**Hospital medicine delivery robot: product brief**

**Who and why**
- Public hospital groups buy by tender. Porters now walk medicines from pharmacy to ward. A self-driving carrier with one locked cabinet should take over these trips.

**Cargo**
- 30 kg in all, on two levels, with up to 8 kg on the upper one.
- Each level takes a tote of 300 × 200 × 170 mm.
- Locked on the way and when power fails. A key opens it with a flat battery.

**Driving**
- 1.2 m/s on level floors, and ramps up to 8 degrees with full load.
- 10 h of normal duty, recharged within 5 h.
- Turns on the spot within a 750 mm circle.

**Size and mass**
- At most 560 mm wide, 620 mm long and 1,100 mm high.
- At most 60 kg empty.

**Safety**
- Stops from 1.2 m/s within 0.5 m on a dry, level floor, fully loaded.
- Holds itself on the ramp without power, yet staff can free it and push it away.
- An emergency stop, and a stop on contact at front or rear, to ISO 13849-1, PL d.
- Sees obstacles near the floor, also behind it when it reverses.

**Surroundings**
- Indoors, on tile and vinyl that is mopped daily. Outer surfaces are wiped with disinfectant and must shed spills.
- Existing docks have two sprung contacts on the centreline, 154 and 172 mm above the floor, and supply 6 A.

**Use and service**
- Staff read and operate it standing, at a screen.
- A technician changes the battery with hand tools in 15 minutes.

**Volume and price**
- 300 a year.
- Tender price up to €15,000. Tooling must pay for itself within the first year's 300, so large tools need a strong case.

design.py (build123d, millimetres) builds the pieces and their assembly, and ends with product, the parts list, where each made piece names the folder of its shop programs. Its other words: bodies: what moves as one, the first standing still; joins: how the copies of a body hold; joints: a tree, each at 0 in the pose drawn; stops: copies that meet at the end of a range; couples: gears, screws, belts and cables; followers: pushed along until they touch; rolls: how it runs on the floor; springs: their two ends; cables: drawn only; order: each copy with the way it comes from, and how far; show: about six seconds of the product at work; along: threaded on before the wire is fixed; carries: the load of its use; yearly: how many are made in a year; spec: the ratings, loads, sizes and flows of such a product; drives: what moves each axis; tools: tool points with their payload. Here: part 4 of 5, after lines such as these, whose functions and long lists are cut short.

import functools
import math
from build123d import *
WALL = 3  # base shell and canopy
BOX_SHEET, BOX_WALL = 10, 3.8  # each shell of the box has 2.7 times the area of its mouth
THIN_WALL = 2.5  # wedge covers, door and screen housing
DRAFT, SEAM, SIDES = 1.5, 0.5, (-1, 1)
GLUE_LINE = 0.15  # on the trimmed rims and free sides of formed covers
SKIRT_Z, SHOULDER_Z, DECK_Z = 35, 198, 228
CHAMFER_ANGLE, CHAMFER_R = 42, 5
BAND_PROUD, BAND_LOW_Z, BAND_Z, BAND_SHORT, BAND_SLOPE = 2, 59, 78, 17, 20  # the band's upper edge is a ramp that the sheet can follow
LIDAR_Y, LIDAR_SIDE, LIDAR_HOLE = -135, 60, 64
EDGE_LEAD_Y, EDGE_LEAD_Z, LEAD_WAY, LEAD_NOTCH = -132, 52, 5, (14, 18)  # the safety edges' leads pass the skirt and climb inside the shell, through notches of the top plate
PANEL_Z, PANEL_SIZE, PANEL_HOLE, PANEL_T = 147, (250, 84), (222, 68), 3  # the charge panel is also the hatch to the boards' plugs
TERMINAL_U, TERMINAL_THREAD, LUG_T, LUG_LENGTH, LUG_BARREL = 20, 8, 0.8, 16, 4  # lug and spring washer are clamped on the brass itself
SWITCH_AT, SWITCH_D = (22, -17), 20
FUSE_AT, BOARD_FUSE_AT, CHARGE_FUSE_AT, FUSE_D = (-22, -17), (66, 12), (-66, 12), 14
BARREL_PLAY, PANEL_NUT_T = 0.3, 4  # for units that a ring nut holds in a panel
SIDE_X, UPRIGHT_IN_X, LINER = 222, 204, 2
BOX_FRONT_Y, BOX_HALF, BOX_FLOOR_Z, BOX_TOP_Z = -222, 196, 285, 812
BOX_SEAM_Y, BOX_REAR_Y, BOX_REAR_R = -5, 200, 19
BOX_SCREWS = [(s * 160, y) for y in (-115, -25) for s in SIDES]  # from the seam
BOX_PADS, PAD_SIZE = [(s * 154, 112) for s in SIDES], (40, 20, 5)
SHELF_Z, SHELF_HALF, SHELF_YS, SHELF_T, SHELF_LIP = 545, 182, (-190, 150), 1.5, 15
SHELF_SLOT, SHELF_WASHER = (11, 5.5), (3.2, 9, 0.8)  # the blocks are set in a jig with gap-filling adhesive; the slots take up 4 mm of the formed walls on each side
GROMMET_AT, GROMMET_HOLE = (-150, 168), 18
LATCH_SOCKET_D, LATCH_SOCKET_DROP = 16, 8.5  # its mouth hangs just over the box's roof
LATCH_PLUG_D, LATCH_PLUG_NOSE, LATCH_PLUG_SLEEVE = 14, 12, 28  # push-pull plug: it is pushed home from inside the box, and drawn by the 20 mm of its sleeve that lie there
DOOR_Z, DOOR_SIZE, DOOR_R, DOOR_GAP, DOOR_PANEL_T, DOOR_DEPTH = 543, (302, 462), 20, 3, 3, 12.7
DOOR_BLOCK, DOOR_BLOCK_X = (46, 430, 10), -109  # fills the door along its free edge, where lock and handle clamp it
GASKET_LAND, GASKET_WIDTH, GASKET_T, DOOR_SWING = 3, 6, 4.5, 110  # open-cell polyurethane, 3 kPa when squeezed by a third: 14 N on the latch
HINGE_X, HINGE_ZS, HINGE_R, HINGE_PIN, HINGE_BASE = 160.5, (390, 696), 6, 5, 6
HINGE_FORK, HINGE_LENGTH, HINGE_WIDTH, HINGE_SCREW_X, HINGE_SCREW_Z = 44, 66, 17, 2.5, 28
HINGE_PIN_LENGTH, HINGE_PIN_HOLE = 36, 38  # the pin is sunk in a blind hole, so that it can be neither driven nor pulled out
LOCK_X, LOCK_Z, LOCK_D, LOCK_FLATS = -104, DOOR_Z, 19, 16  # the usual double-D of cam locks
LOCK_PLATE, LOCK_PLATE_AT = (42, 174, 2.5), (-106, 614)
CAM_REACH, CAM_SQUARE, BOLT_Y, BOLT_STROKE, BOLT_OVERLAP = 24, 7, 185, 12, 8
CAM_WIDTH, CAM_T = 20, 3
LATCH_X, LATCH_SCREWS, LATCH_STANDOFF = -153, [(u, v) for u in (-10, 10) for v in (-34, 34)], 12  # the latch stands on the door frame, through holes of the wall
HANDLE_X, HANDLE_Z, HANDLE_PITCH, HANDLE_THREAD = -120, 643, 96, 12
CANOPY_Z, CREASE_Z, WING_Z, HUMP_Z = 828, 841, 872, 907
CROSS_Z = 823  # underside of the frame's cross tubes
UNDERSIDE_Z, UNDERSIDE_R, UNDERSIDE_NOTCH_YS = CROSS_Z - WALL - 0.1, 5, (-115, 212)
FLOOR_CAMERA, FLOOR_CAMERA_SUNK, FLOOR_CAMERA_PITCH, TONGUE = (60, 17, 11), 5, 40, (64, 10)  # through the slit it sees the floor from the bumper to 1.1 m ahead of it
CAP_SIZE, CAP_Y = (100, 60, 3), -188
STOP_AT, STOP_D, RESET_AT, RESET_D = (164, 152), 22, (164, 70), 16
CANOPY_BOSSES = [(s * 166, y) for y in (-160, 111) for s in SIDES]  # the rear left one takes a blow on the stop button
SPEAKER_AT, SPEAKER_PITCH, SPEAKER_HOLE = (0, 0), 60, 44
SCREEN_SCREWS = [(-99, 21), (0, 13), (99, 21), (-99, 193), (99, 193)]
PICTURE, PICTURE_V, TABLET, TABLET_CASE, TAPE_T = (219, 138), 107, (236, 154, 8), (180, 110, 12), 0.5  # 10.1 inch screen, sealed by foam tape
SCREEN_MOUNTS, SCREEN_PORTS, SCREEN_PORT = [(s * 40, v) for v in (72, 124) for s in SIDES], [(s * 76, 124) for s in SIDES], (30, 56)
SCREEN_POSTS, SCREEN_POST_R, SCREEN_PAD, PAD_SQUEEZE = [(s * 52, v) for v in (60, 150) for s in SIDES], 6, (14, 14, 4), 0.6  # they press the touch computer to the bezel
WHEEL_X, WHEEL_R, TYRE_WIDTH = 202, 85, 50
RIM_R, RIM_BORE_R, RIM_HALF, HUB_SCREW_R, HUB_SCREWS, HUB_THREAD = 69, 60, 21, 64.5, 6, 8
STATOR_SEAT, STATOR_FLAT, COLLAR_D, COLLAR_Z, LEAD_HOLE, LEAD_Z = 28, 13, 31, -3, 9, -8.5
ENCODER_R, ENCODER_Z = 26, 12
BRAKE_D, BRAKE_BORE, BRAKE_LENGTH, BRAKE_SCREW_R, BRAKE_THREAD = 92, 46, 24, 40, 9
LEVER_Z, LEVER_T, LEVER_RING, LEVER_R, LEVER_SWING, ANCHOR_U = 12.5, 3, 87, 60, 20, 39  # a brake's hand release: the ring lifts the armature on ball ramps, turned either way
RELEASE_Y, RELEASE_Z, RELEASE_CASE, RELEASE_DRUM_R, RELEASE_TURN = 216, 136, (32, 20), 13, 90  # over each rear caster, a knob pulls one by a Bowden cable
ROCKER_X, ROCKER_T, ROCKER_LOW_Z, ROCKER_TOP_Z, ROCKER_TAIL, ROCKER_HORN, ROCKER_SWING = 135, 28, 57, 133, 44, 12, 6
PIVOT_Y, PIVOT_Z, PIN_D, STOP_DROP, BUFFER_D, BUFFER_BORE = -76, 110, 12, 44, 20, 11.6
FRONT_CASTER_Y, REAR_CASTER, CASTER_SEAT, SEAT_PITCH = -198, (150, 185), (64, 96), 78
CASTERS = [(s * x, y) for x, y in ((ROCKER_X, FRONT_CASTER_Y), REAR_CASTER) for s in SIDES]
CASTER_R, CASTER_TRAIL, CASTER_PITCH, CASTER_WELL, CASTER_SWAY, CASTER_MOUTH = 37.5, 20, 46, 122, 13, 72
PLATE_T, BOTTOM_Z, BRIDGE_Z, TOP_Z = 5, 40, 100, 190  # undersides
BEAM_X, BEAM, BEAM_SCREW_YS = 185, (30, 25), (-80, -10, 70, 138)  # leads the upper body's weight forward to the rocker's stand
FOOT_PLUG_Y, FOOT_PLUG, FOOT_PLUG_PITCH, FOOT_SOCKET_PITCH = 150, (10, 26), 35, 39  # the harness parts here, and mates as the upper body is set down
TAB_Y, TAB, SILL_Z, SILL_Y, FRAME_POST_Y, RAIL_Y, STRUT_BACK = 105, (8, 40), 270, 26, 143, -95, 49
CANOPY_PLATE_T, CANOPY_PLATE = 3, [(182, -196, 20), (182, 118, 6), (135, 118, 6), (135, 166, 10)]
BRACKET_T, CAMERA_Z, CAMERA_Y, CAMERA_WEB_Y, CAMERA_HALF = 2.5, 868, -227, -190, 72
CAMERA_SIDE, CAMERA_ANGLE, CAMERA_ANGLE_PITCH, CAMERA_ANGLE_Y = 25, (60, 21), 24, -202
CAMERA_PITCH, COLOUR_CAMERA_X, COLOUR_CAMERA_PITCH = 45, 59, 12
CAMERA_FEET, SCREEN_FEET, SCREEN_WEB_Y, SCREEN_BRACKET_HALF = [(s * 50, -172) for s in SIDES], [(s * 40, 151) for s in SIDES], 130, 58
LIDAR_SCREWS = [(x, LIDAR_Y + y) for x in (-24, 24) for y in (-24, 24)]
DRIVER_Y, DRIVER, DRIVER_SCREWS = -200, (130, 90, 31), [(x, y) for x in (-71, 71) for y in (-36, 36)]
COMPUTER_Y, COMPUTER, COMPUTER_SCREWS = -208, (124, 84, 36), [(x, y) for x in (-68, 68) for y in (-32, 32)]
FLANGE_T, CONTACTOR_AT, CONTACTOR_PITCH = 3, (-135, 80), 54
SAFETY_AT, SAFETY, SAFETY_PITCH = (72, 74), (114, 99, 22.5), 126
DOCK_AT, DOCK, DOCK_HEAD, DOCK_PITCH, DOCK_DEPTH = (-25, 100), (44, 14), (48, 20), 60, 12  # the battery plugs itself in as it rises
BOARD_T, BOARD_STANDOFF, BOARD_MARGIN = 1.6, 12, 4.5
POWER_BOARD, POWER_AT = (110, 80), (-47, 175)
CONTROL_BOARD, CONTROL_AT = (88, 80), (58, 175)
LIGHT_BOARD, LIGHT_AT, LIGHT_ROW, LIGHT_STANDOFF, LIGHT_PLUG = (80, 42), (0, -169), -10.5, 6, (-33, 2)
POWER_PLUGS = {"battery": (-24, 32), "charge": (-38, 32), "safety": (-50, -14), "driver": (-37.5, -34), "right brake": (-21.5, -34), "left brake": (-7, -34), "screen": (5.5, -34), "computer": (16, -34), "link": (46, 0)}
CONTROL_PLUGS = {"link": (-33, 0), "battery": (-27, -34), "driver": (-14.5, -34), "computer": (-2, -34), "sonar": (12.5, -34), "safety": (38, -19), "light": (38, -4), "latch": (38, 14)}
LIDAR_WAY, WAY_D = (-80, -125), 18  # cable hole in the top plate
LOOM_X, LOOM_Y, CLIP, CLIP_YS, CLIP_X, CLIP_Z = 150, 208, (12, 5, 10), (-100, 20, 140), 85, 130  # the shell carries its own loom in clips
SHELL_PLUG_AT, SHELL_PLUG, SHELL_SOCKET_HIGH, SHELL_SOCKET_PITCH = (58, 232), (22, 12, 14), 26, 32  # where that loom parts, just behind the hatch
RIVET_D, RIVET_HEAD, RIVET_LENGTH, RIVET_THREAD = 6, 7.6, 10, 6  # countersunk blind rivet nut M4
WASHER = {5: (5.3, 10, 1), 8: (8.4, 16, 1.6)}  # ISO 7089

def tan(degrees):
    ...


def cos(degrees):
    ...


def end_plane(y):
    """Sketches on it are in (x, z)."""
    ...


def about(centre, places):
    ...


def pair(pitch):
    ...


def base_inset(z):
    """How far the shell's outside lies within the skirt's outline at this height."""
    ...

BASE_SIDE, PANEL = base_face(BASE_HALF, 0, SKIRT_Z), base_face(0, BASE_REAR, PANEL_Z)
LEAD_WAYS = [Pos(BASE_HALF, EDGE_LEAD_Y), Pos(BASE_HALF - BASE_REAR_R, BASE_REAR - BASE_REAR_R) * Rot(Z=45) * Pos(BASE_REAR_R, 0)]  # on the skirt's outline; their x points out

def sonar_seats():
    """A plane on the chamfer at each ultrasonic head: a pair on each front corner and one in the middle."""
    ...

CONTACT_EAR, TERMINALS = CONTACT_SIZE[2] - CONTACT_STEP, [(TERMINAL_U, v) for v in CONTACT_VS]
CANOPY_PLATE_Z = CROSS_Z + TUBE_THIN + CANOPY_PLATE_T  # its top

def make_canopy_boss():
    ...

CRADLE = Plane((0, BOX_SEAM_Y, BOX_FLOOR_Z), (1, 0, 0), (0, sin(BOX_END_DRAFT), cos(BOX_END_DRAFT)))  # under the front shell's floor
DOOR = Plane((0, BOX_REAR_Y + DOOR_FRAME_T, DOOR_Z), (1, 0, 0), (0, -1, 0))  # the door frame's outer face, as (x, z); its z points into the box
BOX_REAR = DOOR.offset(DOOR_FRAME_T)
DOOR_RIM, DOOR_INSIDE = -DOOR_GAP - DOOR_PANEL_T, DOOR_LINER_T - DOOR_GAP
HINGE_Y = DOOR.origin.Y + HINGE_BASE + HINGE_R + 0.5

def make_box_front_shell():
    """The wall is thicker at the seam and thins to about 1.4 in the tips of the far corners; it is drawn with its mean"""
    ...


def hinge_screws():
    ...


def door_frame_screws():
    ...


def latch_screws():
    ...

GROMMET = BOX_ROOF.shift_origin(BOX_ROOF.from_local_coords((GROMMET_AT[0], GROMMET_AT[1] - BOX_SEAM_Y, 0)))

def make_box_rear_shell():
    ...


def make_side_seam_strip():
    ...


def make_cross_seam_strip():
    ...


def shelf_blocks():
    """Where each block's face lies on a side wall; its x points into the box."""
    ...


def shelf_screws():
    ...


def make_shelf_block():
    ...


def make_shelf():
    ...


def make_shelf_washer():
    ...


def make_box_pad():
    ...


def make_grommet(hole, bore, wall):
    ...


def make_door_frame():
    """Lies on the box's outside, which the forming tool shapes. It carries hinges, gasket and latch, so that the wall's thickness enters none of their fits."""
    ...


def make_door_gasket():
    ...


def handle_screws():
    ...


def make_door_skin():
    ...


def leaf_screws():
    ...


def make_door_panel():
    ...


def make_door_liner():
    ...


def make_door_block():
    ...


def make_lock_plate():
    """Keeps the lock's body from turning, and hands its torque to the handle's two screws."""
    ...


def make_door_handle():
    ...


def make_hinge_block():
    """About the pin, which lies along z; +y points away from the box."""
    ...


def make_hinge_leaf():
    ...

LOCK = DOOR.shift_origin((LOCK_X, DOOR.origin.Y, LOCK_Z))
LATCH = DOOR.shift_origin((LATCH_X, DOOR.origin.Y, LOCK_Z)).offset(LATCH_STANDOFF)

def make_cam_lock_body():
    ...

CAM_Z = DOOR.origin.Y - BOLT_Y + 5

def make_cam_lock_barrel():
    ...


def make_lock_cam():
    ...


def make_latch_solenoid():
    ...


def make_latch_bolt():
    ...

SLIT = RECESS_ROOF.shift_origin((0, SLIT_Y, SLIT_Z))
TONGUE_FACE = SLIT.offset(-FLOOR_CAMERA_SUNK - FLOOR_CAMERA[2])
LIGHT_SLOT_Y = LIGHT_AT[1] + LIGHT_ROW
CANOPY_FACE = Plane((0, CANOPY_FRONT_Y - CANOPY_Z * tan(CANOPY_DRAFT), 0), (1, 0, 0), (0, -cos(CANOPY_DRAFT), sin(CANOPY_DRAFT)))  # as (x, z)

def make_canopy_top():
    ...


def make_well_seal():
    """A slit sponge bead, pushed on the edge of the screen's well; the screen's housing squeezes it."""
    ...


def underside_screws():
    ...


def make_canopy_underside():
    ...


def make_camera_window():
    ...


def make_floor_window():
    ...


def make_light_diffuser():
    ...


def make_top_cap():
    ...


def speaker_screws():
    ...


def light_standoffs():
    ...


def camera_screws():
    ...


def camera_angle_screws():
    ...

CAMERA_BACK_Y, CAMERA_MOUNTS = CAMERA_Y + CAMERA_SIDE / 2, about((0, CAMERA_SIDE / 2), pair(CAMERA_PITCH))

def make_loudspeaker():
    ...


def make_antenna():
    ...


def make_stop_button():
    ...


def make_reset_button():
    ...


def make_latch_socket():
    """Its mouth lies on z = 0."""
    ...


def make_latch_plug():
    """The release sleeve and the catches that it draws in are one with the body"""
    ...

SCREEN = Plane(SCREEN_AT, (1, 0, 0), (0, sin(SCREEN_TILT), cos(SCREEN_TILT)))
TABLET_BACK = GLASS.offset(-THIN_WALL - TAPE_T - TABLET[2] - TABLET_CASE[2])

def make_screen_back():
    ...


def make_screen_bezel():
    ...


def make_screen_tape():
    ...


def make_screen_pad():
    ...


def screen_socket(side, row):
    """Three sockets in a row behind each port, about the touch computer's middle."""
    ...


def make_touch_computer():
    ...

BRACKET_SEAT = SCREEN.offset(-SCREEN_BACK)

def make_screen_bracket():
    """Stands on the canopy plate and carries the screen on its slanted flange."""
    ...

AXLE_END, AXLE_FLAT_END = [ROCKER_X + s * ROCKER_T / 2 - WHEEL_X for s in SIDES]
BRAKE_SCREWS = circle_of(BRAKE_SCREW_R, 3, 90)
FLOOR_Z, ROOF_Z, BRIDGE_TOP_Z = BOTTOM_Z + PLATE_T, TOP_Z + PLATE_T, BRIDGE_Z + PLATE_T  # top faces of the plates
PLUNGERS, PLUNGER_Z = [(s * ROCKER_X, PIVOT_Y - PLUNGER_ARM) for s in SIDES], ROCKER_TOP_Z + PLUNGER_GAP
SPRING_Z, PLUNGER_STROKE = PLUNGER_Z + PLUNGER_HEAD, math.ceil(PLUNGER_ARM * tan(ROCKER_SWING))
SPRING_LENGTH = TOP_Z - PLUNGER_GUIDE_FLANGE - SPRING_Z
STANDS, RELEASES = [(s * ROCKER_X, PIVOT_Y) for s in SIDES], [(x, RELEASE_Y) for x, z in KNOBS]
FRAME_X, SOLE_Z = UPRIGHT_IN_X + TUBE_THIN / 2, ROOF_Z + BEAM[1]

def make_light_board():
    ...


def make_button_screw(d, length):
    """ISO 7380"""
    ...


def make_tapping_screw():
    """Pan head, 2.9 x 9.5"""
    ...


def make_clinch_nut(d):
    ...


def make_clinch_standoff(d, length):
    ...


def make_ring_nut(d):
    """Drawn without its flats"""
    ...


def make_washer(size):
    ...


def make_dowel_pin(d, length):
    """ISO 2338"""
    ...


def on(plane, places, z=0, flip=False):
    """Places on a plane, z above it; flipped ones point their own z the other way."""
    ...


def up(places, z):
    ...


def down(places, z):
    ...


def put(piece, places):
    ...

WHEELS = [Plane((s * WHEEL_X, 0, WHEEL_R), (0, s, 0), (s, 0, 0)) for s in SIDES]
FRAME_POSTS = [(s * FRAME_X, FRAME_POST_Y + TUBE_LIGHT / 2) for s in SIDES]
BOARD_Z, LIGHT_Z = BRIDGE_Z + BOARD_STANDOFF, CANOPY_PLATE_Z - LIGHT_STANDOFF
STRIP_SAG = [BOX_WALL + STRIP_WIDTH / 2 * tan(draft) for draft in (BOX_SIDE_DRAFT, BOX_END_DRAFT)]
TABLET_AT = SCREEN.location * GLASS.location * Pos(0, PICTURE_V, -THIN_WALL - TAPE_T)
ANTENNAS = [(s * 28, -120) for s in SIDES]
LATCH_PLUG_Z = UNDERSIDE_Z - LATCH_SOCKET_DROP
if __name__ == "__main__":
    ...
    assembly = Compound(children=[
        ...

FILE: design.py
        *put(make_button_screw(3, 6), down(camera_screws(), CAMERA_Z - BRACKET_T) + on(end_plane(CAMERA_BACK_Y + BRACKET_T), about((0, CAMERA_Z), CAMERA_MOUNTS), flip=True) + on(TONGUE_FACE, pair(FLOOR_CAMERA_PITCH), -CANOPY_PLATE_T, True)),  # Camera screw
        *put(make_clinch_standoff(3, LIGHT_STANDOFF), down(light_standoffs(), CANOPY_PLATE_Z)),  # Light standoff
        Pos(*LIGHT_AT, LIGHT_Z) * Rot(Y=180) * make_light_board(),  # Light board-1
        Pos(*SPEAKER_AT, CANOPY_PLATE_Z) * make_loudspeaker(),  # Loudspeaker-1
        *put(make_button_screw(3, 6), up(speaker_screws(), CANOPY_PLATE_Z + 2.5)),  # Speaker screw
        make_canopy_top(),  # Canopy top-1
        make_well_seal(),  # Well seal-1
        *put(make_canopy_boss(), down(CANOPY_BOSSES, CANOPY_PLATE_Z)),  # Canopy boss
        *put(make_tapping_screw(), down(CANOPY_BOSSES, CANOPY_PLATE_Z - CANOPY_PLATE_T)),  # Canopy screw
        CANOPY_FACE.location * make_camera_window(),  # Camera window-1
        Pos(0, CAP_Y, HUMP_Z) * make_top_cap(),  # Top cap-1
        *put(make_antenna(), up(ANTENNAS, HUMP_Z - WALL)),  # Antenna
        Pos(*STOP_AT, WING_Z) * make_stop_button(),  # Emergency stop button-1
        *put(make_ring_nut(STOP_D), down([STOP_AT], WING_Z - WALL)),  # Stop button nut
        Pos(*RESET_AT, WING_Z) * make_reset_button(),  # Reset button-1
        *put(make_ring_nut(RESET_D), down([RESET_AT], WING_Z - WALL)),  # Reset button nut
        make_canopy_underside(),  # Canopy underside-1
        SLIT.offset(-WALL - GLUE_LINE).location * make_floor_window(),  # Floor window-1
        Pos(0, LIGHT_SLOT_Y, UNDERSIDE_Z + WALL + GLUE_LINE + LINER) * make_light_diffuser(),  # Light diffuser-1
        Pos(*GROMMET_AT, LATCH_PLUG_Z) * make_latch_socket(),  # Latch socket-1
        Pos(*GROMMET_AT, CROSS_Z) * make_ring_nut(LATCH_SOCKET_D),  # Latch socket nut-1
        Pos(*GROMMET_AT, LATCH_PLUG_Z) * make_latch_plug(),  # Latch plug-1
        *put(make_button_screw(4, 12), down(underside_screws(), UNDERSIDE_Z)),  # Underside screw

        Pos(0, 0, CANOPY_PLATE_Z) * make_screen_bracket(),  # Screen bracket-1
        *put(make_clinch_nut(4), on(BRACKET_SEAT, SCREEN_MOUNTS, -BRACKET_T, True) + up(SCREEN_FEET, CANOPY_PLATE_Z + BRACKET_T) + down(CAMERA_FEET, CANOPY_PLATE_Z - CANOPY_PLATE_T) + down(camera_angle_screws(), CAMERA_Z - BRACKET_T)),  # Bracket nut
        SCREEN.location * make_screen_back(),  # Screen back-1
        *put(make_button_screw(4, 8), on(BRACKET_SEAT, SCREEN_MOUNTS, THIN_WALL)),  # Screen mount screw
        SCREEN.location * make_screen_bezel(),  # Screen bezel-1
        TABLET_AT * make_screen_tape(),  # Screen tape-1
        TABLET_AT * make_touch_computer(),  # Touch computer-1
        *put(make_screen_pad(), [SCREEN.location * place for place in on(TABLET_BACK, about((0, -1), SCREEN_POSTS), flip=True)]),  # Screen pad
        *put(make_tapping_screw(), on(SCREEN, SCREEN_SCREWS, -THIN_WALL, True)),  # Bezel screw

        make_box_front_shell(),  # Box front shell-1
        make_box_rear_shell(),  # Box rear shell-1
        *put(make_side_seam_strip(), [Plane((s * (BOX_HALF - STRIP_SAG[0]), BOX_SEAM_Y, (BOX_FLOOR_Z + BOX_TOP_Z) / 2), (0, 0, 1), (-s, 0, 0)).location for s in SIDES]),  # Side seam strip
        *put(make_cross_seam_strip(), up([(0, BOX_SEAM_Y)], BOX_FLOOR_Z + STRIP_SAG[1]) + down([(0, BOX_SEAM_Y)], BOX_TOP_Z - STRIP_SAG[1])),  # Cross seam strip
        *put(make_shelf_block(), shelf_blocks()),  # Shelf block
        Pos(0, 0, SHELF_Z) * make_shelf(),  # Shelf-1
        *put(make_shelf_washer(), up(shelf_screws(), SHELF_Z + SHELF_T)),  # Shelf washer
        *put(make_tapping_screw(), up(shelf_screws(), SHELF_Z + SHELF_T + SHELF_WASHER[2])),  # Shelf screw
        *put(make_box_pad(), on(CRADLE, BOX_PADS)),  # Box pad
        *put(make_washer(5), on(CRADLE, BOX_SCREWS, BOX_WALL)),  # Box washer
        *put(make_button_screw(5, 12), on(CRADLE, BOX_SCREWS, BOX_WALL + WASHER[5][2])),  # Box screw
        GROMMET.location * make_grommet(GROMMET_HOLE, LATCH_PLUG_D + 0.3, BOX_WALL),  # Box grommet-1
        DOOR.location * make_door_frame(),  # Door frame-1
        *put(make_clinch_standoff(3, LATCH_STANDOFF), on(DOOR, latch_screws())),  # Latch standoff
        *put(make_button_screw(4, 10), on(BOX_REAR, door_frame_screws(), BOX_WALL)),  # Door frame screw
        DOOR.location * make_door_gasket(),  # Door gasket-1
        LATCH.location * make_latch_solenoid(),  # Latch solenoid-1
        LATCH.location * make_latch_bolt(),  # Latch bolt-1
        *put(make_button_screw(3, 6), on(LATCH, LATCH_SCREWS, 2.5)),  # Latch screw
        *put(make_hinge_block(), [Pos(HINGE_X, HINGE_Y, z) for z in HINGE_ZS]),  # Hinge block
        *put(make_button_screw(4, 16), on(BOX_REAR, hinge_screws(), BOX_WALL)),  # Hinge screw
        *put(make_dowel_pin(HINGE_PIN, HINGE_PIN_LENGTH), [Pos(HINGE_X, HINGE_Y, z + HINGE_FORK / 2 - HINGE_PIN_HOLE) for z in HINGE_ZS]),  # Hinge pin
        *put(make_hinge_leaf(), [Pos(HINGE_X, HINGE_Y, z) for z in HINGE_ZS]),  # Hinge leaf
        DOOR.offset(DOOR_RIM).location * make_door_panel(),  # Door panel-1
        DOOR.offset(DOOR_RIM - DOOR_BLOCK[2]).location * make_door_block(),  # Door block-1
        DOOR.offset(DOOR_RIM).location * make_door_skin(),  # Door skin-1
        DOOR.offset(-DOOR_GAP).location * make_door_liner(),  # Door liner-1
        *put(make_button_screw(4, 12), on(DOOR, leaf_screws(), DOOR_INSIDE)),  # Leaf screw
        *put(make_door_handle(), on(DOOR, [(HANDLE_X, HANDLE_Z - DOOR_Z)], DOOR_RIM - DOOR_DEPTH)),  # Door handle
        DOOR.offset(DOOR_INSIDE).location * make_lock_plate(),  # Lock plate-1
        *put(make_button_screw(4, 30), on(DOOR, handle_screws(), DOOR_INSIDE + LOCK_PLATE[2])),  # Handle screw
        LOCK.location * make_cam_lock_body(),  # Cam lock body-1
        LOCK.location * make_cam_lock_barrel(),  # Cam lock barrel-1
        LOCK.offset(DOOR_INSIDE + LOCK_PLATE[2]).location * make_ring_nut(LOCK_D),  # Cam lock nut-1
        LOCK.offset(CAM_Z).location * make_lock_cam(),  # Lock cam-1
        LOCK.offset(CAM_Z + CAM_T).location * make_button_screw(5, 10),  # Cam screw, thread lock-1
    ])


# ---------------------------------------------------------------- harness
# The leads of battery, charge and motor phases are single wires: every other cable holds all its cores, returns included. The keyed plugs at their ends aren't drawn
def bends(d, points, body="frame"):
    """Points and headings along a cable that follows the corners, each rounded to 3.4 diameters."""
    points = [Vector(p) for p in points]
    ways = [(b - a).normalized() for a, b in zip(points, points[1:])]
    stations = [(points[0], ways[0])]
    for corner, a, b in zip(points[1:], ways, ways[1:]):
        reach = max(3.4 * d * tan(a.get_angle(b) / 2), d)
        stations += [(corner - a * reach, a), (corner + b * reach, b)]
    return [[body, [round(v, 2) for v in point], [round(v, 3) for v in way]] for point, way in [*stations, (points[-1], ways[-1])]]


def cable(d, colour, *points):
    return {"d": d, "finish": f"{colour} rubber", "through": bends(d, points)}


def rising(board_at, plug_at, z, pin=0):
    x, y = board_at[0] + plug_at[0] + pin, board_at[1] + plug_at[1]
    return (x, y, BOARD_Z + BOARD_T), (x, y, z)


def from_power(name, z, pin=0):
    return rising(POWER_AT, POWER_PLUGS[name], z, pin)


def from_control(name, z):
    return rising(CONTROL_AT, CONTROL_PLUGS[name], z)


def from_roof(x, start_y, y, z):
    """From a unit on the top plate, and down through the window over the boards."""
    return (x, start_y, ROOF_Z + 11), (x, y, ROOF_Z + 11), (x, y, z)


def from_battery(pin, y, z):
    return from_roof(DOCK_AT[0] + pin, DOCK_AT[1] + DOCK_HEAD[1] / 2, y, z)


def from_safety(pin, y, z):
    return from_roof(SAFETY_AT[0] + pin, SAFETY_AT[1] + SAFETY[1] / 2, y, z)


def on_panel(u, v, depth, run):
    """Into a terminal behind the charge panel."""
    return [PANEL.from_local_coords((u, v, -depth - back)) for back in (run, 0)]


def into_foot(side, lane, z):
    """Under the top plate, up into a foot socket."""
    return [(side * x, FOOT_PLUG_Y + lane, height) for x, height in ((BEAM_X - 20, z), (FRAME_X, z), (FRAME_X, ROOF_Z - 9))]


def up_the_post(side, lane):
    """From a foot plug through the frame's post into the canopy."""
    low, high = FOOT_PLUG_Y + lane, FRAME_POSTS[0][1] + lane
    return [(side * FRAME_X, y, z) for y, z in ((low, DECK_Z + 4), (low, DECK_Z + 11), (high, SILL_Z - 8), (high, CROSS_Z + 16))]


def into_screen(side, row, across=0):
    u, v = screen_socket(side, row)
    back = -TABLET[2] - TABLET_CASE[2]
    return [(TABLET_AT * Pos(u + side * across, v, z)).position for z in (back - 36, back - 2 * (not across))]


def into_unit(side, size, y, z, run):
    return (side * (size[0] / 2 + 4 + run), y, z), (side * (size[0] / 2 + 4), y, z)


def sonar_lead(k, across):
    seat = sonar_seats()[k]
    return [seat.from_local_coords((across, 0, z)) for z in (-9, -19)]


def on_rocker(side, d, colour, moving, fixed):
    """A lead that leaves a rocker in a slack bow."""
    return {"d": d, "finish": f"{colour} rubber", "through": bends(d, moving, "left rocker" if side > 0 else "right rocker") + bends(d, fixed)}


def into_driver(side, lane, row, y):
    """Forward along a lane, and into the upper (1) or lower (-1) row of terminals."""
    z, end_y = DRIVER_PORT_Z + 3.5 * row, DRIVER_Y + 2 * (91 - lane)
    return (side * lane, y, z), (side * lane, end_y, z), into_unit(side, DRIVER, end_y, z, 0)[1]


def motor_lead(side, d, colour, across, row, lane):
    """From inside the hub through the axle to the driver: the phases from above, the sensors from below."""
    reach, y, z = (33, 2, LEAD_Z + 1) if row > 0 else (5 - ENCODER_R, -2.4, LEAD_Z + 2)
    inside = [WHEELS[side > 0].from_local_coords((side * across, *p)) for p in ((reach, z), (y, z), (y, AXLE_END - 4))]
    return on_rocker(side, d, colour, inside, into_driver(side, lane, row, -65))


def brake_lead(side, hand):
    x, top = side * (ROCKER_X + ROCKER_T / 2 + 5), WHEEL_R + BRAKE_D / 2
    fixed = [(side * 76, 60, 140), (side * 76, 124, 140), *from_power(f"{hand} brake", 140)[::-1]]
    return on_rocker(side, 3.5, "white", [(x, 0, top), (x, 0, top + 14), (side * 125, 8, top + 12)], fixed)


def bowden_cable(side, hand):
    """The sheath, in a bow from the brake's lug to the release control, and the wire from lever to drum."""
    x, z, drum = side * (ROCKER_X + ROCKER_T / 2 + LEVER_Z), WHEEL_R + LEVER_R, RELEASE_Z + RELEASE_DRUM_R
    at_drum = lambda body, off: [body, [side * (REAR_CASTER[0] + off), RELEASE_Y, drum], [-side, 0, 0]]
    sheath = [[f"{hand} rocker", [x, ANCHOR_U, z], [0, 1, 0]], ["frame", [side * 208, 170, drum], [0, 1, 0]], at_drum("frame", RELEASE_CASE[0] / 2)]
    wire = [[f"{hand} brake lever", [x, 5, z], [0, 1, 0]], *sheath, at_drum(f"{hand} release knob", 1)]
    return [{"d": 5, "finish": "black rubber", "through": sheath}, {"d": 1.5, "finish": "steel", "through": wire}]


LOOM_Z, SHELL_SOCKET_Z = DECK_Z - WALL - CLIP[1] / 2, BRIDGE_TOP_Z + SHELL_SOCKET_HIGH


def edge_lead(way):
    """From a safety edge through the skirt, and up the shell's inside to the deck."""
    off = WALL + CLIP[1] / 2
    points = [(BAND_PROUD, EDGE_LEAD_Z), (-off - 1.5, EDGE_LEAD_Z), (-off, CLIP_Z - 20), (-off, SHOULDER_Z - 2), (-off / cos(CHAMFER_ANGLE), LOOM_Z)]
    return [(way * Pos(x - base_inset(z), 0, z)).position for x, z in points]


def along_deck(lane, y):
    return [(LOOM_X + lane, y, LOOM_Z), (LOOM_X + lane, 165, LOOM_Z), (CLIP_X + 25, LOOM_Y + lane, LOOM_Z)]


def into_shell_plug(lane):
    """The loom's tail hangs through the window over the boards, so that it lifts out with the shell."""
    x, z = SHELL_PLUG_AT[0] - 5 - lane, SHELL_SOCKET_Z + SHELL_PLUG[2] / 2
    return [(x, LOOM_Y + lane, LOOM_Z), (x, LOOM_Y + lane, z), (x, SHELL_PLUG_AT[1] - SHELL_PLUG[1] / 2, z)]


def from_shell_socket(pin):
    return [(SHELL_PLUG_AT[0] + pin, y, SHELL_SOCKET_Z - 3) for y in (SHELL_PLUG_AT[1] - SHELL_PLUG[1] / 2, 168 + pin)]


DRIVER_PORT_Z, COMPUTER_PORT_Z = BRIDGE_TOP_Z + 17, TOP_Z - 17
SWITCH_IN, SWITCH_OUT = [on_panel(SWITCH_AT[0] + u, SWITCH_AT[1], 26 - PANEL_T, 28) for u, _ in pair(9)]
FUSE_IN, FUSE_OUT, BOARD_FUSE_IN, BOARD_FUSE_OUT, CHARGE_FUSE_IN, CHARGE_FUSE_OUT = [on_panel(at[0] + u, at[1], 36 - PANEL_T, 18) for at in (FUSE_AT, BOARD_FUSE_AT, CHARGE_FUSE_AT) for u, _ in pair(9)]
LUG_ENDS = [[PANEL.from_local_coords((u + LUG_LENGTH + aside, v, -CONTACT_EAR - LUG_BARREL / 2 - back)) for aside, back in ((10, 28), (10, 0), (0, 0))] for u, v in TERMINALS]
RELAY_IN, RELAY_OUT = [(CONTACTOR_AT[0] - u, CONTACTOR_AT[1], FLOOR_Z + 49) for u, _ in pair(18)]
LIGHT_END = (LIGHT_AT[0] - LIGHT_PLUG[0], LIGHT_AT[1] + LIGHT_PLUG[1], LIGHT_Z - 4.5)
MOTOR_LEADS = [*[(2.4, "orange", 2.5 * k, 1, 86 - 3 * k) for k in (-1, 0, 1)], *[(3, "grey", 1.55 * k, -1, 86 - 2 * k) for k in SIDES]]
# The leads to the charge panel and to the screen lie in loops, so that each can be plugged in while it is held 80 mm off its place.
CABLES = [
    # battery, fuses and drive supply
    cable(4, "red", *from_battery(16, 152, 172), (62, 152, 172), (62, 196, 150), (FUSE_IN[0].X, 196, FUSE_IN[0].Z), FUSE_IN[1]),
    cable(4, "red", *FUSE_OUT[::-1], *SWITCH_IN),
    cable(4, "red", *SWITCH_OUT[::-1], (SWITCH_OUT[0].X, 196, 180), (RELAY_IN[0], 196, 180), (*RELAY_IN[:2], 180), RELAY_IN),
    cable(4, "red", RELAY_OUT, (*RELAY_OUT[:2], 160), (-100, 30, 160), (-100, -110, 160), *into_driver(-1, 100, -1, -170)),
    cable(4, "black", *from_battery(-16, 134, 166), (-100, 134, 166), (-100, -110, 166), *into_driver(-1, 100, 1, -170)),
    cable(4, "red", SWITCH_OUT[1] + Vector(0, 3, 0), (-46, 200, 135), *BOARD_FUSE_IN),
    cable(2.4, "red", *from_power("battery", 139), (-71, 165, 139), (BOARD_FUSE_OUT[0].X, 165, BOARD_FUSE_OUT[0].Z), BOARD_FUSE_OUT[1]),
    cable(2.4, "black", *from_power("battery", 144, 4), *from_battery(-9, 170, 144)[::-1]),
    *[cable(2.4, colour, *from_power("charge", lug[0].Z, pin), *lug) for colour, pin, lug in zip(("red", "black"), (-2, 2), LUG_ENDS)],
    cable(2.4, "red", *from_power("battery", 184, -4), (-69, 184, 184), (CHARGE_FUSE_IN[0].X, 184, 184), *CHARGE_FUSE_IN),
    cable(4, "red", *CHARGE_FUSE_OUT[::-1], (34, 200, 142), FUSE_OUT[1] + Vector(0, 3, 0)),
    # stop circuit and brakes
    cable(5, "yellow", *from_power("safety", 152), *from_safety(-50, 162, 152)[::-1]),

    cable(4.5, "grey", *from_power("driver", 152), (-94, 110, 152), (-94, -110, 152), *into_driver(-1, 94, 1, -170)),
    cable(4, "grey", *from_safety(-36, 157, 178), (-112, 157, 178), (-112, 112, 130), (-112, 112, 70), (CONTACTOR_AT[0] + 10, CONTACTOR_AT[1] + 17, 70)),
    cable(4.5, "yellow", *from_safety(26, FOOT_PLUG_Y, 168), *into_foot(1, 0, 168)[1:]),
    cable(4.5, "yellow", *up_the_post(1, 0), (190, STOP_AT[1] + 3, 846), (STOP_AT[0] + STOP_D / 2, STOP_AT[1], 846)),
    cable(3, "yellow", (STOP_AT[0], STOP_AT[1] - STOP_D / 2, 852), (STOP_AT[0] - 14, 111, 852), (RESET_AT[0], RESET_AT[1] + RESET_D / 2, 852)),
    cable(3.5, "yellow", *from_control("safety", 150), *from_safety(2, 172, 160)[::-1]),
    *[cable(2.5, "orange", *from_safety(terminal, 135, SHELL_SOCKET_Z - 3), *from_shell_socket(pin)[::-1]) for terminal, pin in ((12, 5), (19, 8))],
    cable(2.5, "orange", *edge_lead(LEAD_WAYS[0]), *along_deck(0, EDGE_LEAD_Y), *into_shell_plug(0)),
    cable(2.5, "orange", *edge_lead(LEAD_WAYS[1]), (CLIP_X + 35, LOOM_Y + 3, LOOM_Z), *into_shell_plug(3)),
    *[brake_lead(side, hand) for side, hand in zip(SIDES, ("right", "left"))],
    *[run for side, hand in zip(SIDES, ("right", "left")) for run in bowden_cable(side, hand)],
    # supplies and signals in the base
    cable(3.5, "black", *from_power("computer", COMPUTER_PORT_Z), (-88, 126, COMPUTER_PORT_Z), (-88, -90, COMPUTER_PORT_Z), *into_unit(-1, COMPUTER, COMPUTER_Y - 4, COMPUTER_PORT_Z, 39)),
    cable(3.5, "grey", *from_power("link", 146), *from_control("link", 146)[::-1]),
    cable(3, "green", *from_control("battery", 160), *from_battery(5, 134, 160)[::-1]),
    cable(3, "green", *from_control("driver", 152), (70, 128, 152), (70, -90, 152), *into_driver(1, 94, 1, -170)),
    cable(3, "green", *from_control("computer", 166), (78, 120, 166), (78, -100, 166), *into_unit(1, COMPUTER, COMPUTER_Y + 14, COMPUTER_PORT_Z, 22)),
    cable(4, "blue", *into_unit(1, COMPUTER, COMPUTER_Y - 4, COMPUTER_PORT_Z, 33)[::-1], (99, 110, COMPUTER_PORT_Z), *into_foot(1, -6, 168)),
    cable(3, "black", (-LIDAR_SIDE / 2, LIDAR_WAY[1], 212), (*LIDAR_WAY, 212), (*LIDAR_WAY, COMPUTER_PORT_Z), *into_unit(-1, COMPUTER, COMPUTER_Y + 14, COMPUTER_PORT_Z, 22)),
    cable(2, "grey", *from_control("sonar", SHELL_SOCKET_Z), *from_shell_socket(2)[::-1]),
    cable(2, "grey", *sonar_lead(5, 2.5), (186, -158, 204), *along_deck(-3, -140), *into_shell_plug(-3)),
    *[cable(2, "grey", *sonar_lead(k + 1, -2.5), *sonar_lead(k, 2.5)[::-1]) for k in range(5)],
    cable(3.5, "black", *from_power("screen", 160), (-60, 151, 160), *into_foot(-1, -5, 160)),
    cable(4, "grey", *from_control("latch", 166), (80, 181, 171), (-110, 181, 166), *into_foot(-1, 5, 166)),
    cable(3, "white", *from_control("light", 168), *into_foot(1, 6, 168)),
    *[motor_lead(side, *kind) for side in SIDES for kind in MOTOR_LEADS],
    # upper body
    cable(3.5, "black", *up_the_post(-1, -5), (-188, 132, 848), (-180, 84, 848), (-120, 84, 848), *into_screen(-1, 1)),
    cable(4, "blue", *up_the_post(1, -6), (186, 130, 848), (180, 88, 846), (120, 88, 846), *into_screen(1, 1)),
    cable(4, "grey", *up_the_post(-1, 5), (GROMMET_AT[0] - LATCH_SOCKET_D / 2, GROMMET_AT[1], 839)),
    cable(4, "grey", (*GROMMET_AT, LATCH_PLUG_Z - LATCH_PLUG_SLEEVE - 8), (*GROMMET_AT, 755), (-172, 135, 715), (-165, BOLT_Y - 6, 675), (-165, BOLT_Y - 6, LOCK_Z + 28)),
    cable(3, "white", *up_the_post(1, 6), (196, 160, 856), (192, 120, 854), (192, -110, 847), (192, -140, LIGHT_END[2]), (192, *LIGHT_END[1:]), LIGHT_END),
    cable(3.5, "black", (-45, CAMERA_Y, 880), (-60, CAMERA_Y, 880), (-60, -170, 880), (-150, -60, 850), *into_screen(-1, 0)),
    cable(3, "black", (COLOUR_CAMERA_X, CAMERA_Y + 9, 878), (COLOUR_CAMERA_X, -170, 878), (135, -60, 856), *into_screen(1, -1)),
    cable(3, "black", *[TONGUE_FACE.from_local_coords((x, 0, FLOOR_CAMERA[2] / 2)) for x in (FLOOR_CAMERA[0] / 2, 85)], (90, -170, 848), (160, -60, 848), *into_screen(1, 0)),
    cable(2.5, "grey", (SPEAKER_AT[0] - 14, SPEAKER_AT[1], 857), (-40, SPEAKER_AT[1], 857), (-50, -40, 857), (-76, -40, 857), *into_screen(-1, -1)),
    *[cable(1.2, "black", (x, y + 25, HUMP_Z - WALL - 1), (x, y + 25, 875), (side * 120, -20, 864), *into_screen(side, -1, 11)) for side, (x, y) in zip(SIDES, ANTENNAS)],
]


# ---------------------------------------------------------------- product
GREY, LIGHT_GREY, BLUE, BLACK = "#a0a0a8 paint", "#c8c8d0 paint", "#1670b0 paint", "black plastic"
SHEET_ALLOY, BAR_ALLOY, STEEL = "aluminium 5052-H32", "aluminium 6061-T6", "mild steel S235"
MADE = [
    ("ABS", GREY, ["Base shell", "Right upright cover", "Left upright cover", "Upright liner", "Foot liner", "Right wedge cover", "Left wedge cover", "Top cap"]),
    ("ABS", LIGHT_GREY, ["Canopy top", "Screen bezel"]),
    ("ABS", BLUE, ["Box front shell", "Box rear shell", "Door skin", "Canopy underside", "Screen back", "Upper slot inlay", "Lower slot inlay"]),
    ("ABS", "white plastic", ["Door panel", "Door block", "Side seam strip", "Cross seam strip", "Shelf block", "Upright boss", "Canopy boss"]),
    ("ABS V0", BLACK, ["Charge panel"]),
    ("acetal (POM)", "white plastic", ["Plunger"]),
    ("acrylic", "#15171c plastic", ["Camera window", "Floor window"]),  # smoked, and clear to infrared; the finish names only its colour
    ("acrylic", "#dfe8ff plastic", ["Light diffuser"]),
    ("foam", "black rubber", ["Door gasket", "Battery pad", "Screen tape", "Lidar seal", "Sole seal", "Foot seal"]),
    ("rubber EPDM", "black rubber", ["Box pad", "Screen pad"]),
    ("TPU", "black rubber", ["Rocker buffer"]),
    (SHEET_ALLOY, "aluminium", ["Bottom plate", "Top plate", "Driver shelf", "Caster seat", "Rear caster bridge", "Canopy plate", "Panel frame", "Shelf", "Door liner"]),
    (BAR_ALLOY, "aluminium", ["Lower post", "Upper post", "Chassis beam", "Rocker", "Pivot stand", "Axle clamp", "Inner hub cover", "Hinge block", "Hinge leaf", "Door frame", "Plunger guide"]),
    (BAR_ALLOY, "#1670b0 aluminium", ["Outer hub cover"]),
    (STEEL, "zinc steel", ["Battery tray", "Battery hold-down", "Camera bracket", "Camera angle", "Screen bracket", "Wheel rim", "Lock cam", "Lock plate"]),
    (STEEL, GREY, ["Frame sill", "Frame rail", "Frame post", "Frame strut", "Frame tab", "Frame sole", "Cross tube", "Cradle tray"]),
    ("steel C45", "steel", ["Wheel axle"]),
    ("spring steel", "steel", ["Plunger spring"]),
    ("brass C360", "nickel", ["Charge contact"]),
    ("FR4", "green plastic", ["Power board", "Control board", "Light board"]),
]
STANDARD = {
    "ISO7380 M3x6": ["Board screw", "Camera screw", "Speaker screw", "Latch screw"],
    "ISO7380 M3x8": ["Connector screw", "Contact screw"],
    "ISO7380 M3x10": ["Lidar screw", "Panel screw"],
    "ISO7380 M4x6": ["Hold-down screw"],
    "ISO7380 M4x8": ["Unit screw, thread lock", "Deck screw", "Bracket screw", "Screen mount screw", "Release screw, thread lock", "Terminal screw"],
    "ISO7380 M4x10": ["Hub screw, thread lock", "Door frame screw"],
    "ISO7380 M4x12": ["Liner screw", "Canopy plate screw", "Underside screw", "Leaf screw"],
    "ISO7380 M4x16": ["Hinge screw"],
    "ISO7380 M4x30": ["Handle screw"],
    "ISO7380 M5x10": ["Tray screw", "Cam screw, thread lock"],
    "ISO7380 M5x12": ["Box screw"],
    "ISO7380 M6x12": ["Caster screw, thread lock"],
    "ISO7380 M6x16": ["Chassis screw, thread lock", "Beam screw, thread lock", "Seat screw, thread lock"],
    "ISO7380 M8x25": ["Sole screw"],
    "ISO4762 M4x35": ["Brake screw, thread lock"],
    "ISO4762 M5x35": ["Clamp screw"],
    "TAPPING 2.9x9.5": ["Upright screw", "Wedge screw", "Canopy screw", "Bezel screw", "Shelf screw"],
    "CLINCH M4": ["Bracket nut", "Hold-down nut"],
    "CLINCH M5": ["Cradle nut", "Tray nut"],
    "CLINCH M6": ["Caster nut"],
    "STANDOFF M3x6": ["Light standoff"],
    "STANDOFF M3x12": ["Board standoff", "Latch standoff"],
    "STANDOFF M4x18": ["Underside standoff"],
    "ISO7089 M5": ["Box washer"],
    "ISO7089 M8": ["Sole washer", "Plunger washer"],
    "DIN137 M4": ["Terminal washer"],
    "ISO7040 M8": ["Plunger nut"],
    "ISO2338 5x12": ["Stand dowel"],
    "ISO2338 5x36": ["Hinge pin"],
    "ISO2338 8x20": ["Guide pin"],
    "ISO2338 12x60": ["Rocker pin"],
    "BEARING 6805": ["Bearing inner ring", "Bearing outer ring"],
}


def threads(d, places, z0, z1, male=False, pitch=None):
    pitch = pitch or {3: 0.5, 4: 0.7, 5: 0.8, 6: 1}[d]
    return [{"male": male, "d": d, "pitch": pitch, "from": [x, y, z0], "to": [x, y, z1]} for x, y in places]


def unit(name, material, finish, grams, tapped=None):
    return {"bought": name, "material": material, "finish": finish, "grams": grams, **({"threads": tapped} if tapped else {})}


def ring_nut(d, material="PA6", finish=BLACK, grams=2):
    return unit(f"ring nut M{d}x1", material, finish, grams, threads(d, MIDDLE, 0, PANEL_NUT_T, pitch=1))


MIDDLE = [(0, 0)]
MOTOR = "frameless outer-rotor brushless motor 24 V 200 W, 27-slot stator with Hall sensors and 30-pole magnet ring"
BRAKE = "spring-applied brake 7 N m for a square hub, 24 V, 17 W to release and 1.5 W at 7 V to stay released, with hand release lever and its switch"
RELEASE = "quarter-turn cable control with detents, 20 mm pull, with its Bowden cable"
CASTER, CAM_LOCK = "swivel caster 75 mm, polyurethane, double ball race, 50 kg", "keyed cam lock M19x1 with flats 16 across, 90 degrees, with detents"
SOLENOID = "solenoid dead bolt 25 N, 12 V 2 A in pulses, locks itself at both ends, with its own driver, door contact and feedback"
BOUGHT = {
    "Motor stator": unit(MOTOR, "electrical steel M400-50A", "copper", 1700),
    "Motor rotor": unit(MOTOR, "steel", "nickel", 215),
    "Tyre": unit("solid rubber tyre 170 x 50 for a flanged rim 138 x 42", "rubber NR", "black rubber", 400),
    "Shaft seal": unit("radial shaft seal 25 x 32 x 4", "rubber NBR", "black rubber", 3),
    "Axle sleeve": unit("flanged cable grommet, 14 mm hole", "silicone", "black rubber", 1),
    "Lead bush": unit("thin-walled cable bush, 9 mm hole", "silicone", "black rubber", 0.2),
    "Encoder ring": unit("magnetic encoder ring, 32 pole pairs", "PA6", "dark grey plastic", 10),
    "Encoder head": unit("magnetic encoder head 5 V, 4096 counts a turn", "PBT-GF30", BLACK, 3),
    "Brake body": unit(BRAKE, "steel", "zinc steel", 680, threads(4, BRAKE_SCREWS, 0, BRAKE_THREAD)),
    "Brake disc": unit(BRAKE, "phenolic laminate", "dark grey plastic", 25),
    "Brake lever": unit(BRAKE, "steel", "zinc steel", 20),
    "Release control": unit(RELEASE, "PA6-GF30", BLACK, 60),
    "Release knob": unit(RELEASE, "PA6-GF30", BLACK, 15),
    "Pivot bush": unit("flanged plain bush 12 x 14 x 12, fibre-reinforced and self-lubricating, 80 MPa, bore E10 once pressed in", "PA6-GF30", "dark grey plastic", 1),
    "Caster plate": unit(CASTER, "steel", "zinc steel", 110),
    "Caster fork": unit(CASTER, "steel", "zinc steel", 120),
    "Caster wheel": unit(CASTER, "TPU", "dark grey plastic", 90),
    "Deck standoff": unit("hexagon standoff M4 x 30, male and female", "brass", "nickel", 9, threads(4, MIDDLE, 0, -6, True) + threads(4, MIDDLE, DECK_Z - WALL - ROOF_Z, DECK_Z - WALL - ROOF_Z - 9)),
    "Battery": unit("lithium iron phosphate battery 25.6 V 24 Ah, 30 A peak, with protection board, thermistor and a blind-mate socket for power and CAN", "ABS", BLACK, 5600),
    "Battery connector": unit("floating blind-mate battery connector, 2 x 45 A and CAN", "PBT-GF30", BLACK, 35),
    "Foot socket": unit("floating blind-mate socket, 16 ways, 5 A", "PBT-GF30", BLACK, 10),
    "Foot plug": unit("blind-mate plug, 16 ways, 5 A", "PBT-GF30", BLACK, 10),
    "Shell socket": unit("keyed socket, 8 ways, 3 A", "PA6", BLACK, 7),
    "Shell plug": unit("keyed latching plug, 8 ways, 3 A", "PA6", BLACK, 5),
    "Ring lug": unit("crimp ring lug M4 for 1.5 mm2, tinned", "copper", "nickel", 1),
    "Contactor": unit("DC contactor 50 A, with mirror contact and a suppressed 24 V coil 2 W", "PBT-GF30", BLACK, 120),
    "Safety controller": unit("safety controller 24 V 2 W, PL d, for a two-channel stop button, two 8k2 edges, reset and feedback, with five 2 A outputs", "PA6", "#e0b818 plastic", 190),
    "Servo driver": unit("two-channel servo driver 24 V, 2 x 15 A (30 A peak), CAN, with brake chopper, safe torque off and a logic supply of its own", "aluminium", "black aluminium", 450),
    "Navigation computer": unit("fanless navigation computer 12 V 15 W, with inertial sensor", "aluminium", "black aluminium", 480),
    "Lidar": unit("lidar scanner 360 degrees, 18 m, 5 V 2 W", "PC", BLACK, 190, threads(3, [(x, y - LIDAR_Y) for x, y in LIDAR_SCREWS], 0, 8)),
    "Ultrasonic sensor": unit("ultrasonic sensor 40 kHz, 5 V 0.1 W, RS485", "aluminium", "grey aluminium", 4),
    "Sonar sleeve": unit("rubber sleeve for an ultrasonic sensor, 16 mm hole", "silicone", "black rubber", 1),
    "Front safety edge": unit("switching safety edge 22 x 8, 24 V 10 mA, self-adhesive, front length", "rubber EPDM", "black rubber", 110),
    "Rear safety edge": unit("moulded switching safety edge, 22 high and 8 to 16 deep, 24 V 10 mA, self-adhesive", "rubber EPDM", "black rubber", 125),
    "Edge cap": unit("end cap for a safety edge 22 x 8", "rubber EPDM", "grey rubber", 5),
    "Main switch": unit("main switch 32 V 30 A, M20x1", "PA6", BLACK, 18, threads(SWITCH_D, MIDDLE, 0, -12, True, 1)),
    "Main switch nut": ring_nut(SWITCH_D),
    "Fuse holder": unit("panel fuse holder M14x1 with fuse 32 V 30 A", "PA6", BLACK, 12, threads(FUSE_D, MIDDLE, 0, -12, True, 1)),
    "Board fuse holder": unit("panel fuse holder M14x1 with fuse 32 V 10 A", "PA6", BLACK, 12, threads(FUSE_D, MIDDLE, 0, -12, True, 1)),
    "Fuse holder nut": ring_nut(FUSE_D),
    "Emergency stop button": unit("emergency stop button 22 mm, latching, two opening contacts, 24 V 3 A", "PA6", "#c0281e plastic", 35, threads(STOP_D, MIDDLE, 0, -12, True, 1)),
    "Stop button nut": ring_nut(STOP_D),
    "Reset button": unit("push button 16 mm, 24 V 1 A", "stainless steel 304", "steel", 12, threads(RESET_D, MIDDLE, 0, -12, True, 1)),
    "Reset button nut": ring_nut(RESET_D),
    "Latch socket": unit("projecting push-pull panel socket, 4 ways, 4 A", "brass", "nickel", 22, threads(LATCH_SOCKET_D, MIDDLE, LATCH_SOCKET_DROP, LATCH_SOCKET_DROP + 12, True, 1)),
    "Latch socket nut": ring_nut(LATCH_SOCKET_D),
    "Latch plug": unit("self-latching push-pull plug, keyed, 4 ways, 4 A", "brass", "nickel", 25),
    "Floor camera": unit("depth camera module 60 x 17 x 11, field 74 x 58 degrees, USB, 5 V 1.5 W", "aluminium", "black aluminium", 20, threads(3, pair(FLOOR_CAMERA_PITCH), 0, 4.5)),
    "Depth camera": unit("depth camera 90 x 25 x 25, USB, 5 V 2 W", "aluminium", "black aluminium", 72,
                         [{"male": False, "d": 3, "pitch": 0.5, "from": [x, CAMERA_SIDE / 2, z], "to": [x, CAMERA_SIDE / 2 - 4.5, z]} for x, z in CAMERA_MOUNTS]),
    "Colour camera": unit("colour camera, USB, 5 V 0.7 W", "ABS", BLACK, 14, threads(3, pair(COLOUR_CAMERA_PITCH), 0, 6)),
    "Loudspeaker": unit("loudspeaker 52 mm, 8 ohm 3 W", "steel", "blackened steel", 55),
    "Antenna": unit("self-adhesive Wi-Fi antenna 60 x 14", "FR4", BLACK, 2),
    "Touch computer": unit("touch computer 10.1 inch, 12 V 8 W, with Wi-Fi, USB hub and amplifier", "glass", "#101216 plastic", 520),
    "Box grommet": unit("rubber grommet, 18 mm hole, 14 mm bore", "rubber EPDM", "black rubber", 1),
    "Plate grommet": unit("rubber grommet, 18 mm hole", "rubber EPDM", "black rubber", 1),
    "Cable saddle": unit("self-adhesive locking wire saddle 38 x 50", "PA6", "white plastic", 6),
    "Loom clip": unit("self-adhesive cable clip 10 x 3", "PA6", "white plastic", 0.4),
    "Well seal": unit("slit edge bead 8 mm of closed-cell EPDM sponge, ends bonded", "foam", "light grey rubber", 8),
    "Shelf washer": unit("large washer M3, ISO 7093", "stainless steel 304", "steel", 0.4),
    "Post bush": unit("open, ribbed insert for tube 30 x 15 x 2", "LDPE", BLACK, 1),
    "Rivet nut": {**unit("blind rivet nut M4, countersunk, 6 mm hole", "steel", "zinc steel", 1.3, threads(4, MIDDLE, RIVET_THREAD - RIVET_LENGTH, -RIVET_LENGTH)), "set": True},
    "Door handle": unit("bow handle 96 mm", "aluminium", "aluminium", 22, threads(4, [(0, v) for v, _ in pair(HANDLE_PITCH)], 0, -HANDLE_THREAD)),
    "Cam lock body": unit(CAM_LOCK, "zinc", "chrome", 35, threads(LOCK_D, MIDDLE, DOOR_RIM - DOOR_DEPTH, 14, True, 1)),
    "Cam lock barrel": unit(CAM_LOCK, "brass", "chrome", 30, threads(5, MIDDLE, CAM_Z + CAM_T - 0.3, CAM_Z + CAM_T - 11)),
    "Cam lock nut": ring_nut(LOCK_D, "steel", "zinc steel", 6),
    "Latch solenoid": unit(SOLENOID, "steel", "zinc steel", 220),
    "Latch bolt": unit(SOLENOID, "steel", "steel", 25),
}


def copies(name, first, last=None):
    return [f"{name}-{k}" for k in range(first, (last or first) + 1)]


def share(name, count, k):
    """The k-th set of so many copies."""
    return copies(name, count * (k - 1) + 1, count * k)


def each(names, other, how):
    return [[name, other, how] for name in names]


def step(names, way=None, travel=30):
    names = [names] if isinstance(names, str) else names
    return {"put": names, **({"from": [round(v, 4) for v in way], "travel": travel} if way else {})}


def step_round(names, *moves):
    """A way in of several straight moves, told from the piece's place outward."""
    return {"put": [names] if isinstance(names, str) else names, "path": [[round(v, 2) for v in move] for move in moves]}


def group(name, *steps):
    return {"group": name, "steps": list(steps)}


ABOVE, BELOW, FRONT, REAR, RIGHT, LEFT = (0, 0, 1), (0, 0, -1), (0, -1, 0), (0, 1, 0), (-1, 0, 0), (1, 0, 0)
HANDS = [(1, "right", RIGHT, LEFT), (2, "left", LEFT, RIGHT)]  # copy, name, outward, inward
bodies, joins, joints, stops, drives, order = {"frame": ["Bottom plate-1"]}, [], [], [], [], []
couples, followers, springs = [], [], []

for k, hand, out, inn in HANDS:  # drive units
    axle, stator, rotor, rim, inner, outer = [f"{name}-{k}" for name in ("Wheel axle", "Motor stator", "Motor rotor", "Wheel rim", "Inner hub cover", "Outer hub cover")]
    rocker, stand, seat, buffer, brake, disc = [f"{name}-{k}" for name in ("Rocker", "Pivot stand", "Caster seat", "Rocker buffer", "Brake body", "Brake disc")]
    inner_rings, outer_rings, hub_screws = share("Bearing inner ring", 2, k), share("Bearing outer ring", 2, k), share("Hub screw, thread lock", 2 * HUB_SCREWS, k)
    bushes, pins, dowels, seat_screws = [share(name, 2, k) for name in ("Pivot bush", "Rocker pin", "Stand dowel", "Seat screw, thread lock")]
    nuts, clamp_screws, brake_screws = share("Caster nut", 4, k), share("Clamp screw", 4, k), share("Brake screw, thread lock", len(BRAKE_SCREWS), k)
    sleeves = [f"Axle sleeve-{k}", *share("Lead bush", 2, k)]
    bodies[f"{hand} rocker"] = [rocker, *bushes, f"Axle clamp-{k}", *clamp_screws, axle, *sleeves, stator, f"Encoder head-{k}", *inner_rings, brake, *brake_screws,
                                seat, *seat_screws, *nuts, f"Caster plate-{k}", *share("Caster screw, thread lock", 4, k)]
    bodies[f"{hand} wheel"] = [rim, rotor, inner, outer, disc, f"Tyre-{k}", f"Shaft seal-{k}", f"Encoder ring-{k}", *outer_rings, *hub_screws]
    joins += [*each([stator, *inner_rings, *sleeves], axle, "press"), [rotor, rim, "glue"], [f"Tyre-{k}", rim, "press"]]
    joins += [[f"Encoder head-{k}", stator, "glue"], [f"Encoder ring-{k}", inner, "glue"], [f"Shaft seal-{k}", inner, "press"], [outer_rings[0], inner, "press"], [outer_rings[1], outer, "press"]]
    joins += [*each(bushes, rocker, "press"), *each(pins + dowels, stand, "press"), [buffer, pins[1], "press"], *each(nuts, seat, "press")]
    joints += [
        {"name": f"{hand} rocker", "type": "hinge", "on": "frame", "moves": f"{hand} rocker", "at": [out[0] * ROCKER_X, PIVOT_Y, PIVOT_Z], "axis": [1, 0, 0], "range": [-ROCKER_SWING, ROCKER_SWING], "holds_by": "load"},
        {"name": f"{hand} wheel", "type": "hinge", "on": f"{hand} rocker", "moves": f"{hand} wheel", "at": [out[0] * WHEEL_X, 0, WHEEL_R], "axis": [1, 0, 0]},
    ]
    stops += [{"joint": f"{hand} rocker", "at": s * ROCKER_SWING, "between": [rocker, buffer]} for s in SIDES]
    drives.append({"joint": f"{hand} wheel", "by": [stator, rotor], "rated": 6.4, "peak": 15, "speed": 810, "brake": True})
    order += [
        group(f"{hand} rim", step(rim), step(rotor, out, 40), step(f"Tyre-{k}", out, 55)),
        group(f"{hand} inner cover", step(inner), step(f"Shaft seal-{k}", out, 20), step(f"Encoder ring-{k}", out, 10)),
        group(f"{hand} motor", step(axle), step(sleeves[0], inn, 10), step(sleeves[1], ABOVE, 10), step(sleeves[2], BELOW, 10), step(stator, out, 40), step(f"Encoder head-{k}", inn, 15), step([inner_rings[0], outer_rings[0]], inn, 75), step([inner_rings[1], outer_rings[1]], out, 15),
              step(f"@{hand} inner cover", inn, 75), step(f"@{hand} rim", out, 55), step(outer, out, 20), step(hub_screws[:HUB_SCREWS], inn, 15), step(hub_screws[HUB_SCREWS:], out, 15)),
        group(f"{hand} caster seat", step(seat), step(nuts, ABOVE, 10)),
        group(f"{hand} stand", step(stand), step(dowels, BELOW, 15)),
        group(f"{hand} drive unit", step(rocker), step(bushes[0], RIGHT, 15), step(bushes[1], LEFT, 15), step(f"@{hand} stand", ABOVE, 100), step(pins[0], LEFT, 65), step(buffer, BELOW, 40), step(pins[1], LEFT, 65),
              step(f"@{hand} caster seat", BELOW), step(seat_screws, BELOW, 20), step([brake, disc, f"Brake lever-{k}"], out), step(brake_screws, inn, 40),
              step(f"@{hand} motor", out, 65), step(f"Axle clamp-{k}", BELOW, 50), step(clamp_screws, BELOW, 60)),
    ]

for (k, hand, out, inn), at in zip(HANDS, PLUNGERS):  # plungers
    plunger, guide, spring, washer, nut = [f"Plunger{part}-{k}" for part in ("", " guide", " spring", " washer", " nut")]
    body = f"{hand} plunger"
    bodies[body] = [plunger, spring, washer, nut]
    joins.append([guide, "Top plate-1", "press"])
    joints.append({"name": body, "type": "slide", "on": "frame", "moves": body, "at": [*at, TOP_Z], "axis": [0, 0, 1], "range": [0, PLUNGER_STROKE]})
    stops.append({"joint": body, "at": 0, "between": [washer, guide]})
    followers.append({"joint": body, "between": [plunger, f"Rocker-{k}"], "toward": -1})
    springs.append({"copy": spring, "from": [body, [*at, SPRING_Z]], "to": ["frame", [*at, SPRING_Z + SPRING_LENGTH]]})

for (k, hand, out, inn), at in zip(HANDS, RELEASES):  # hand releases of the brakes
    lever, knob = f"{hand} brake lever", f"{hand} release knob"
    bodies[lever], bodies[knob] = [f"Brake lever-{k}"], [f"Release knob-{k}"]
    joints += [
        {"name": lever, "type": "hinge", "on": f"{hand} rocker", "moves": lever, "at": [out[0] * (ROCKER_X + ROCKER_T / 2 + LEVER_Z), 0, WHEEL_R], "axis": [-1, 0, 0], "range": [0, LEVER_SWING]},
        {"name": knob, "type": "hinge", "on": "frame", "moves": knob, "at": [*at, RELEASE_Z], "axis": [0, inn[0], 0], "range": [0, RELEASE_TURN], "holds_by": [f"Release knob-{k}", f"Release control-{k}"]},
    ]
    couples.append({"follows": lever, "drive": knob, "ratio": LEVER_SWING / RELEASE_TURN, "cable": True})

for k, ((x, y), carrier) in enumerate(zip(CASTERS, ("right rocker", "left rocker", "frame", "frame")), 1):
    bodies[f"caster fork {k}"], bodies[f"caster wheel {k}"] = [f"Caster fork-{k}"], [f"Caster wheel-{k}"]
    joints += [
        {"name": f"caster swivel {k}", "type": "hinge", "on": carrier, "moves": f"caster fork {k}", "at": [x, y, BRIDGE_Z - 12], "axis": [0, 0, 1]},
        {"name": f"caster roll {k}", "type": "hinge", "on": f"caster fork {k}", "moves": f"caster wheel {k}", "at": [x, y + CASTER_TRAIL, CASTER_R], "axis": [1, 0, 0]},
    ]

bodies["door"] = ["Door panel-1", "Door liner-1", "Door block-1", "Door skin-1", "Door handle-1", "Lock plate-1", "Cam lock body-1", "Cam lock nut-1", *copies("Hinge leaf", 1, 2), *copies("Leaf screw", 1, 4), *copies("Handle screw", 1, 2)]
bodies["lock barrel"], bodies["latch bolt"] = ["Cam lock barrel-1", "Lock cam-1", "Cam screw, thread lock-1"], ["Latch bolt-1"]
# The door swings freely while it is open, and the bolt shoots when it is pushed shut. The key opens it without the bolt moving; "after" tells only the usual way
joints += [
    {"name": "latch", "type": "slide", "on": "frame", "moves": "latch bolt", "at": [LATCH_X, BOLT_Y, LOCK_Z], "axis": [-1, 0, 0], "range": [0, BOLT_STROKE]},
    {"name": "door", "type": "hinge", "on": "frame", "moves": "door", "at": [HINGE_X, HINGE_Y, DOOR_Z], "axis": [0, 0, -1], "range": [0, DOOR_SWING], "after": {"latch": BOLT_STROKE}, "holds_by": "hand"},
    {"name": "key release", "type": "hinge", "on": "door", "moves": "lock barrel", "at": [LOCK_X, BOX_REAR_Y, LOCK_Z], "axis": [0, -1, 0], "range": [0, 90], "holds_by": ["Cam lock barrel-1", "Cam lock body-1"]},
]
stops.append({"joint": "door", "at": DOOR_SWING, "between": ["Hinge leaf-1", "Hinge block-1"]})
drives.append({"joint": "latch", "by": ["Latch solenoid-1", "Latch bolt-1"], "rated": 25, "peak": 40, "speed": 100})

SONARS = len(sonar_seats())
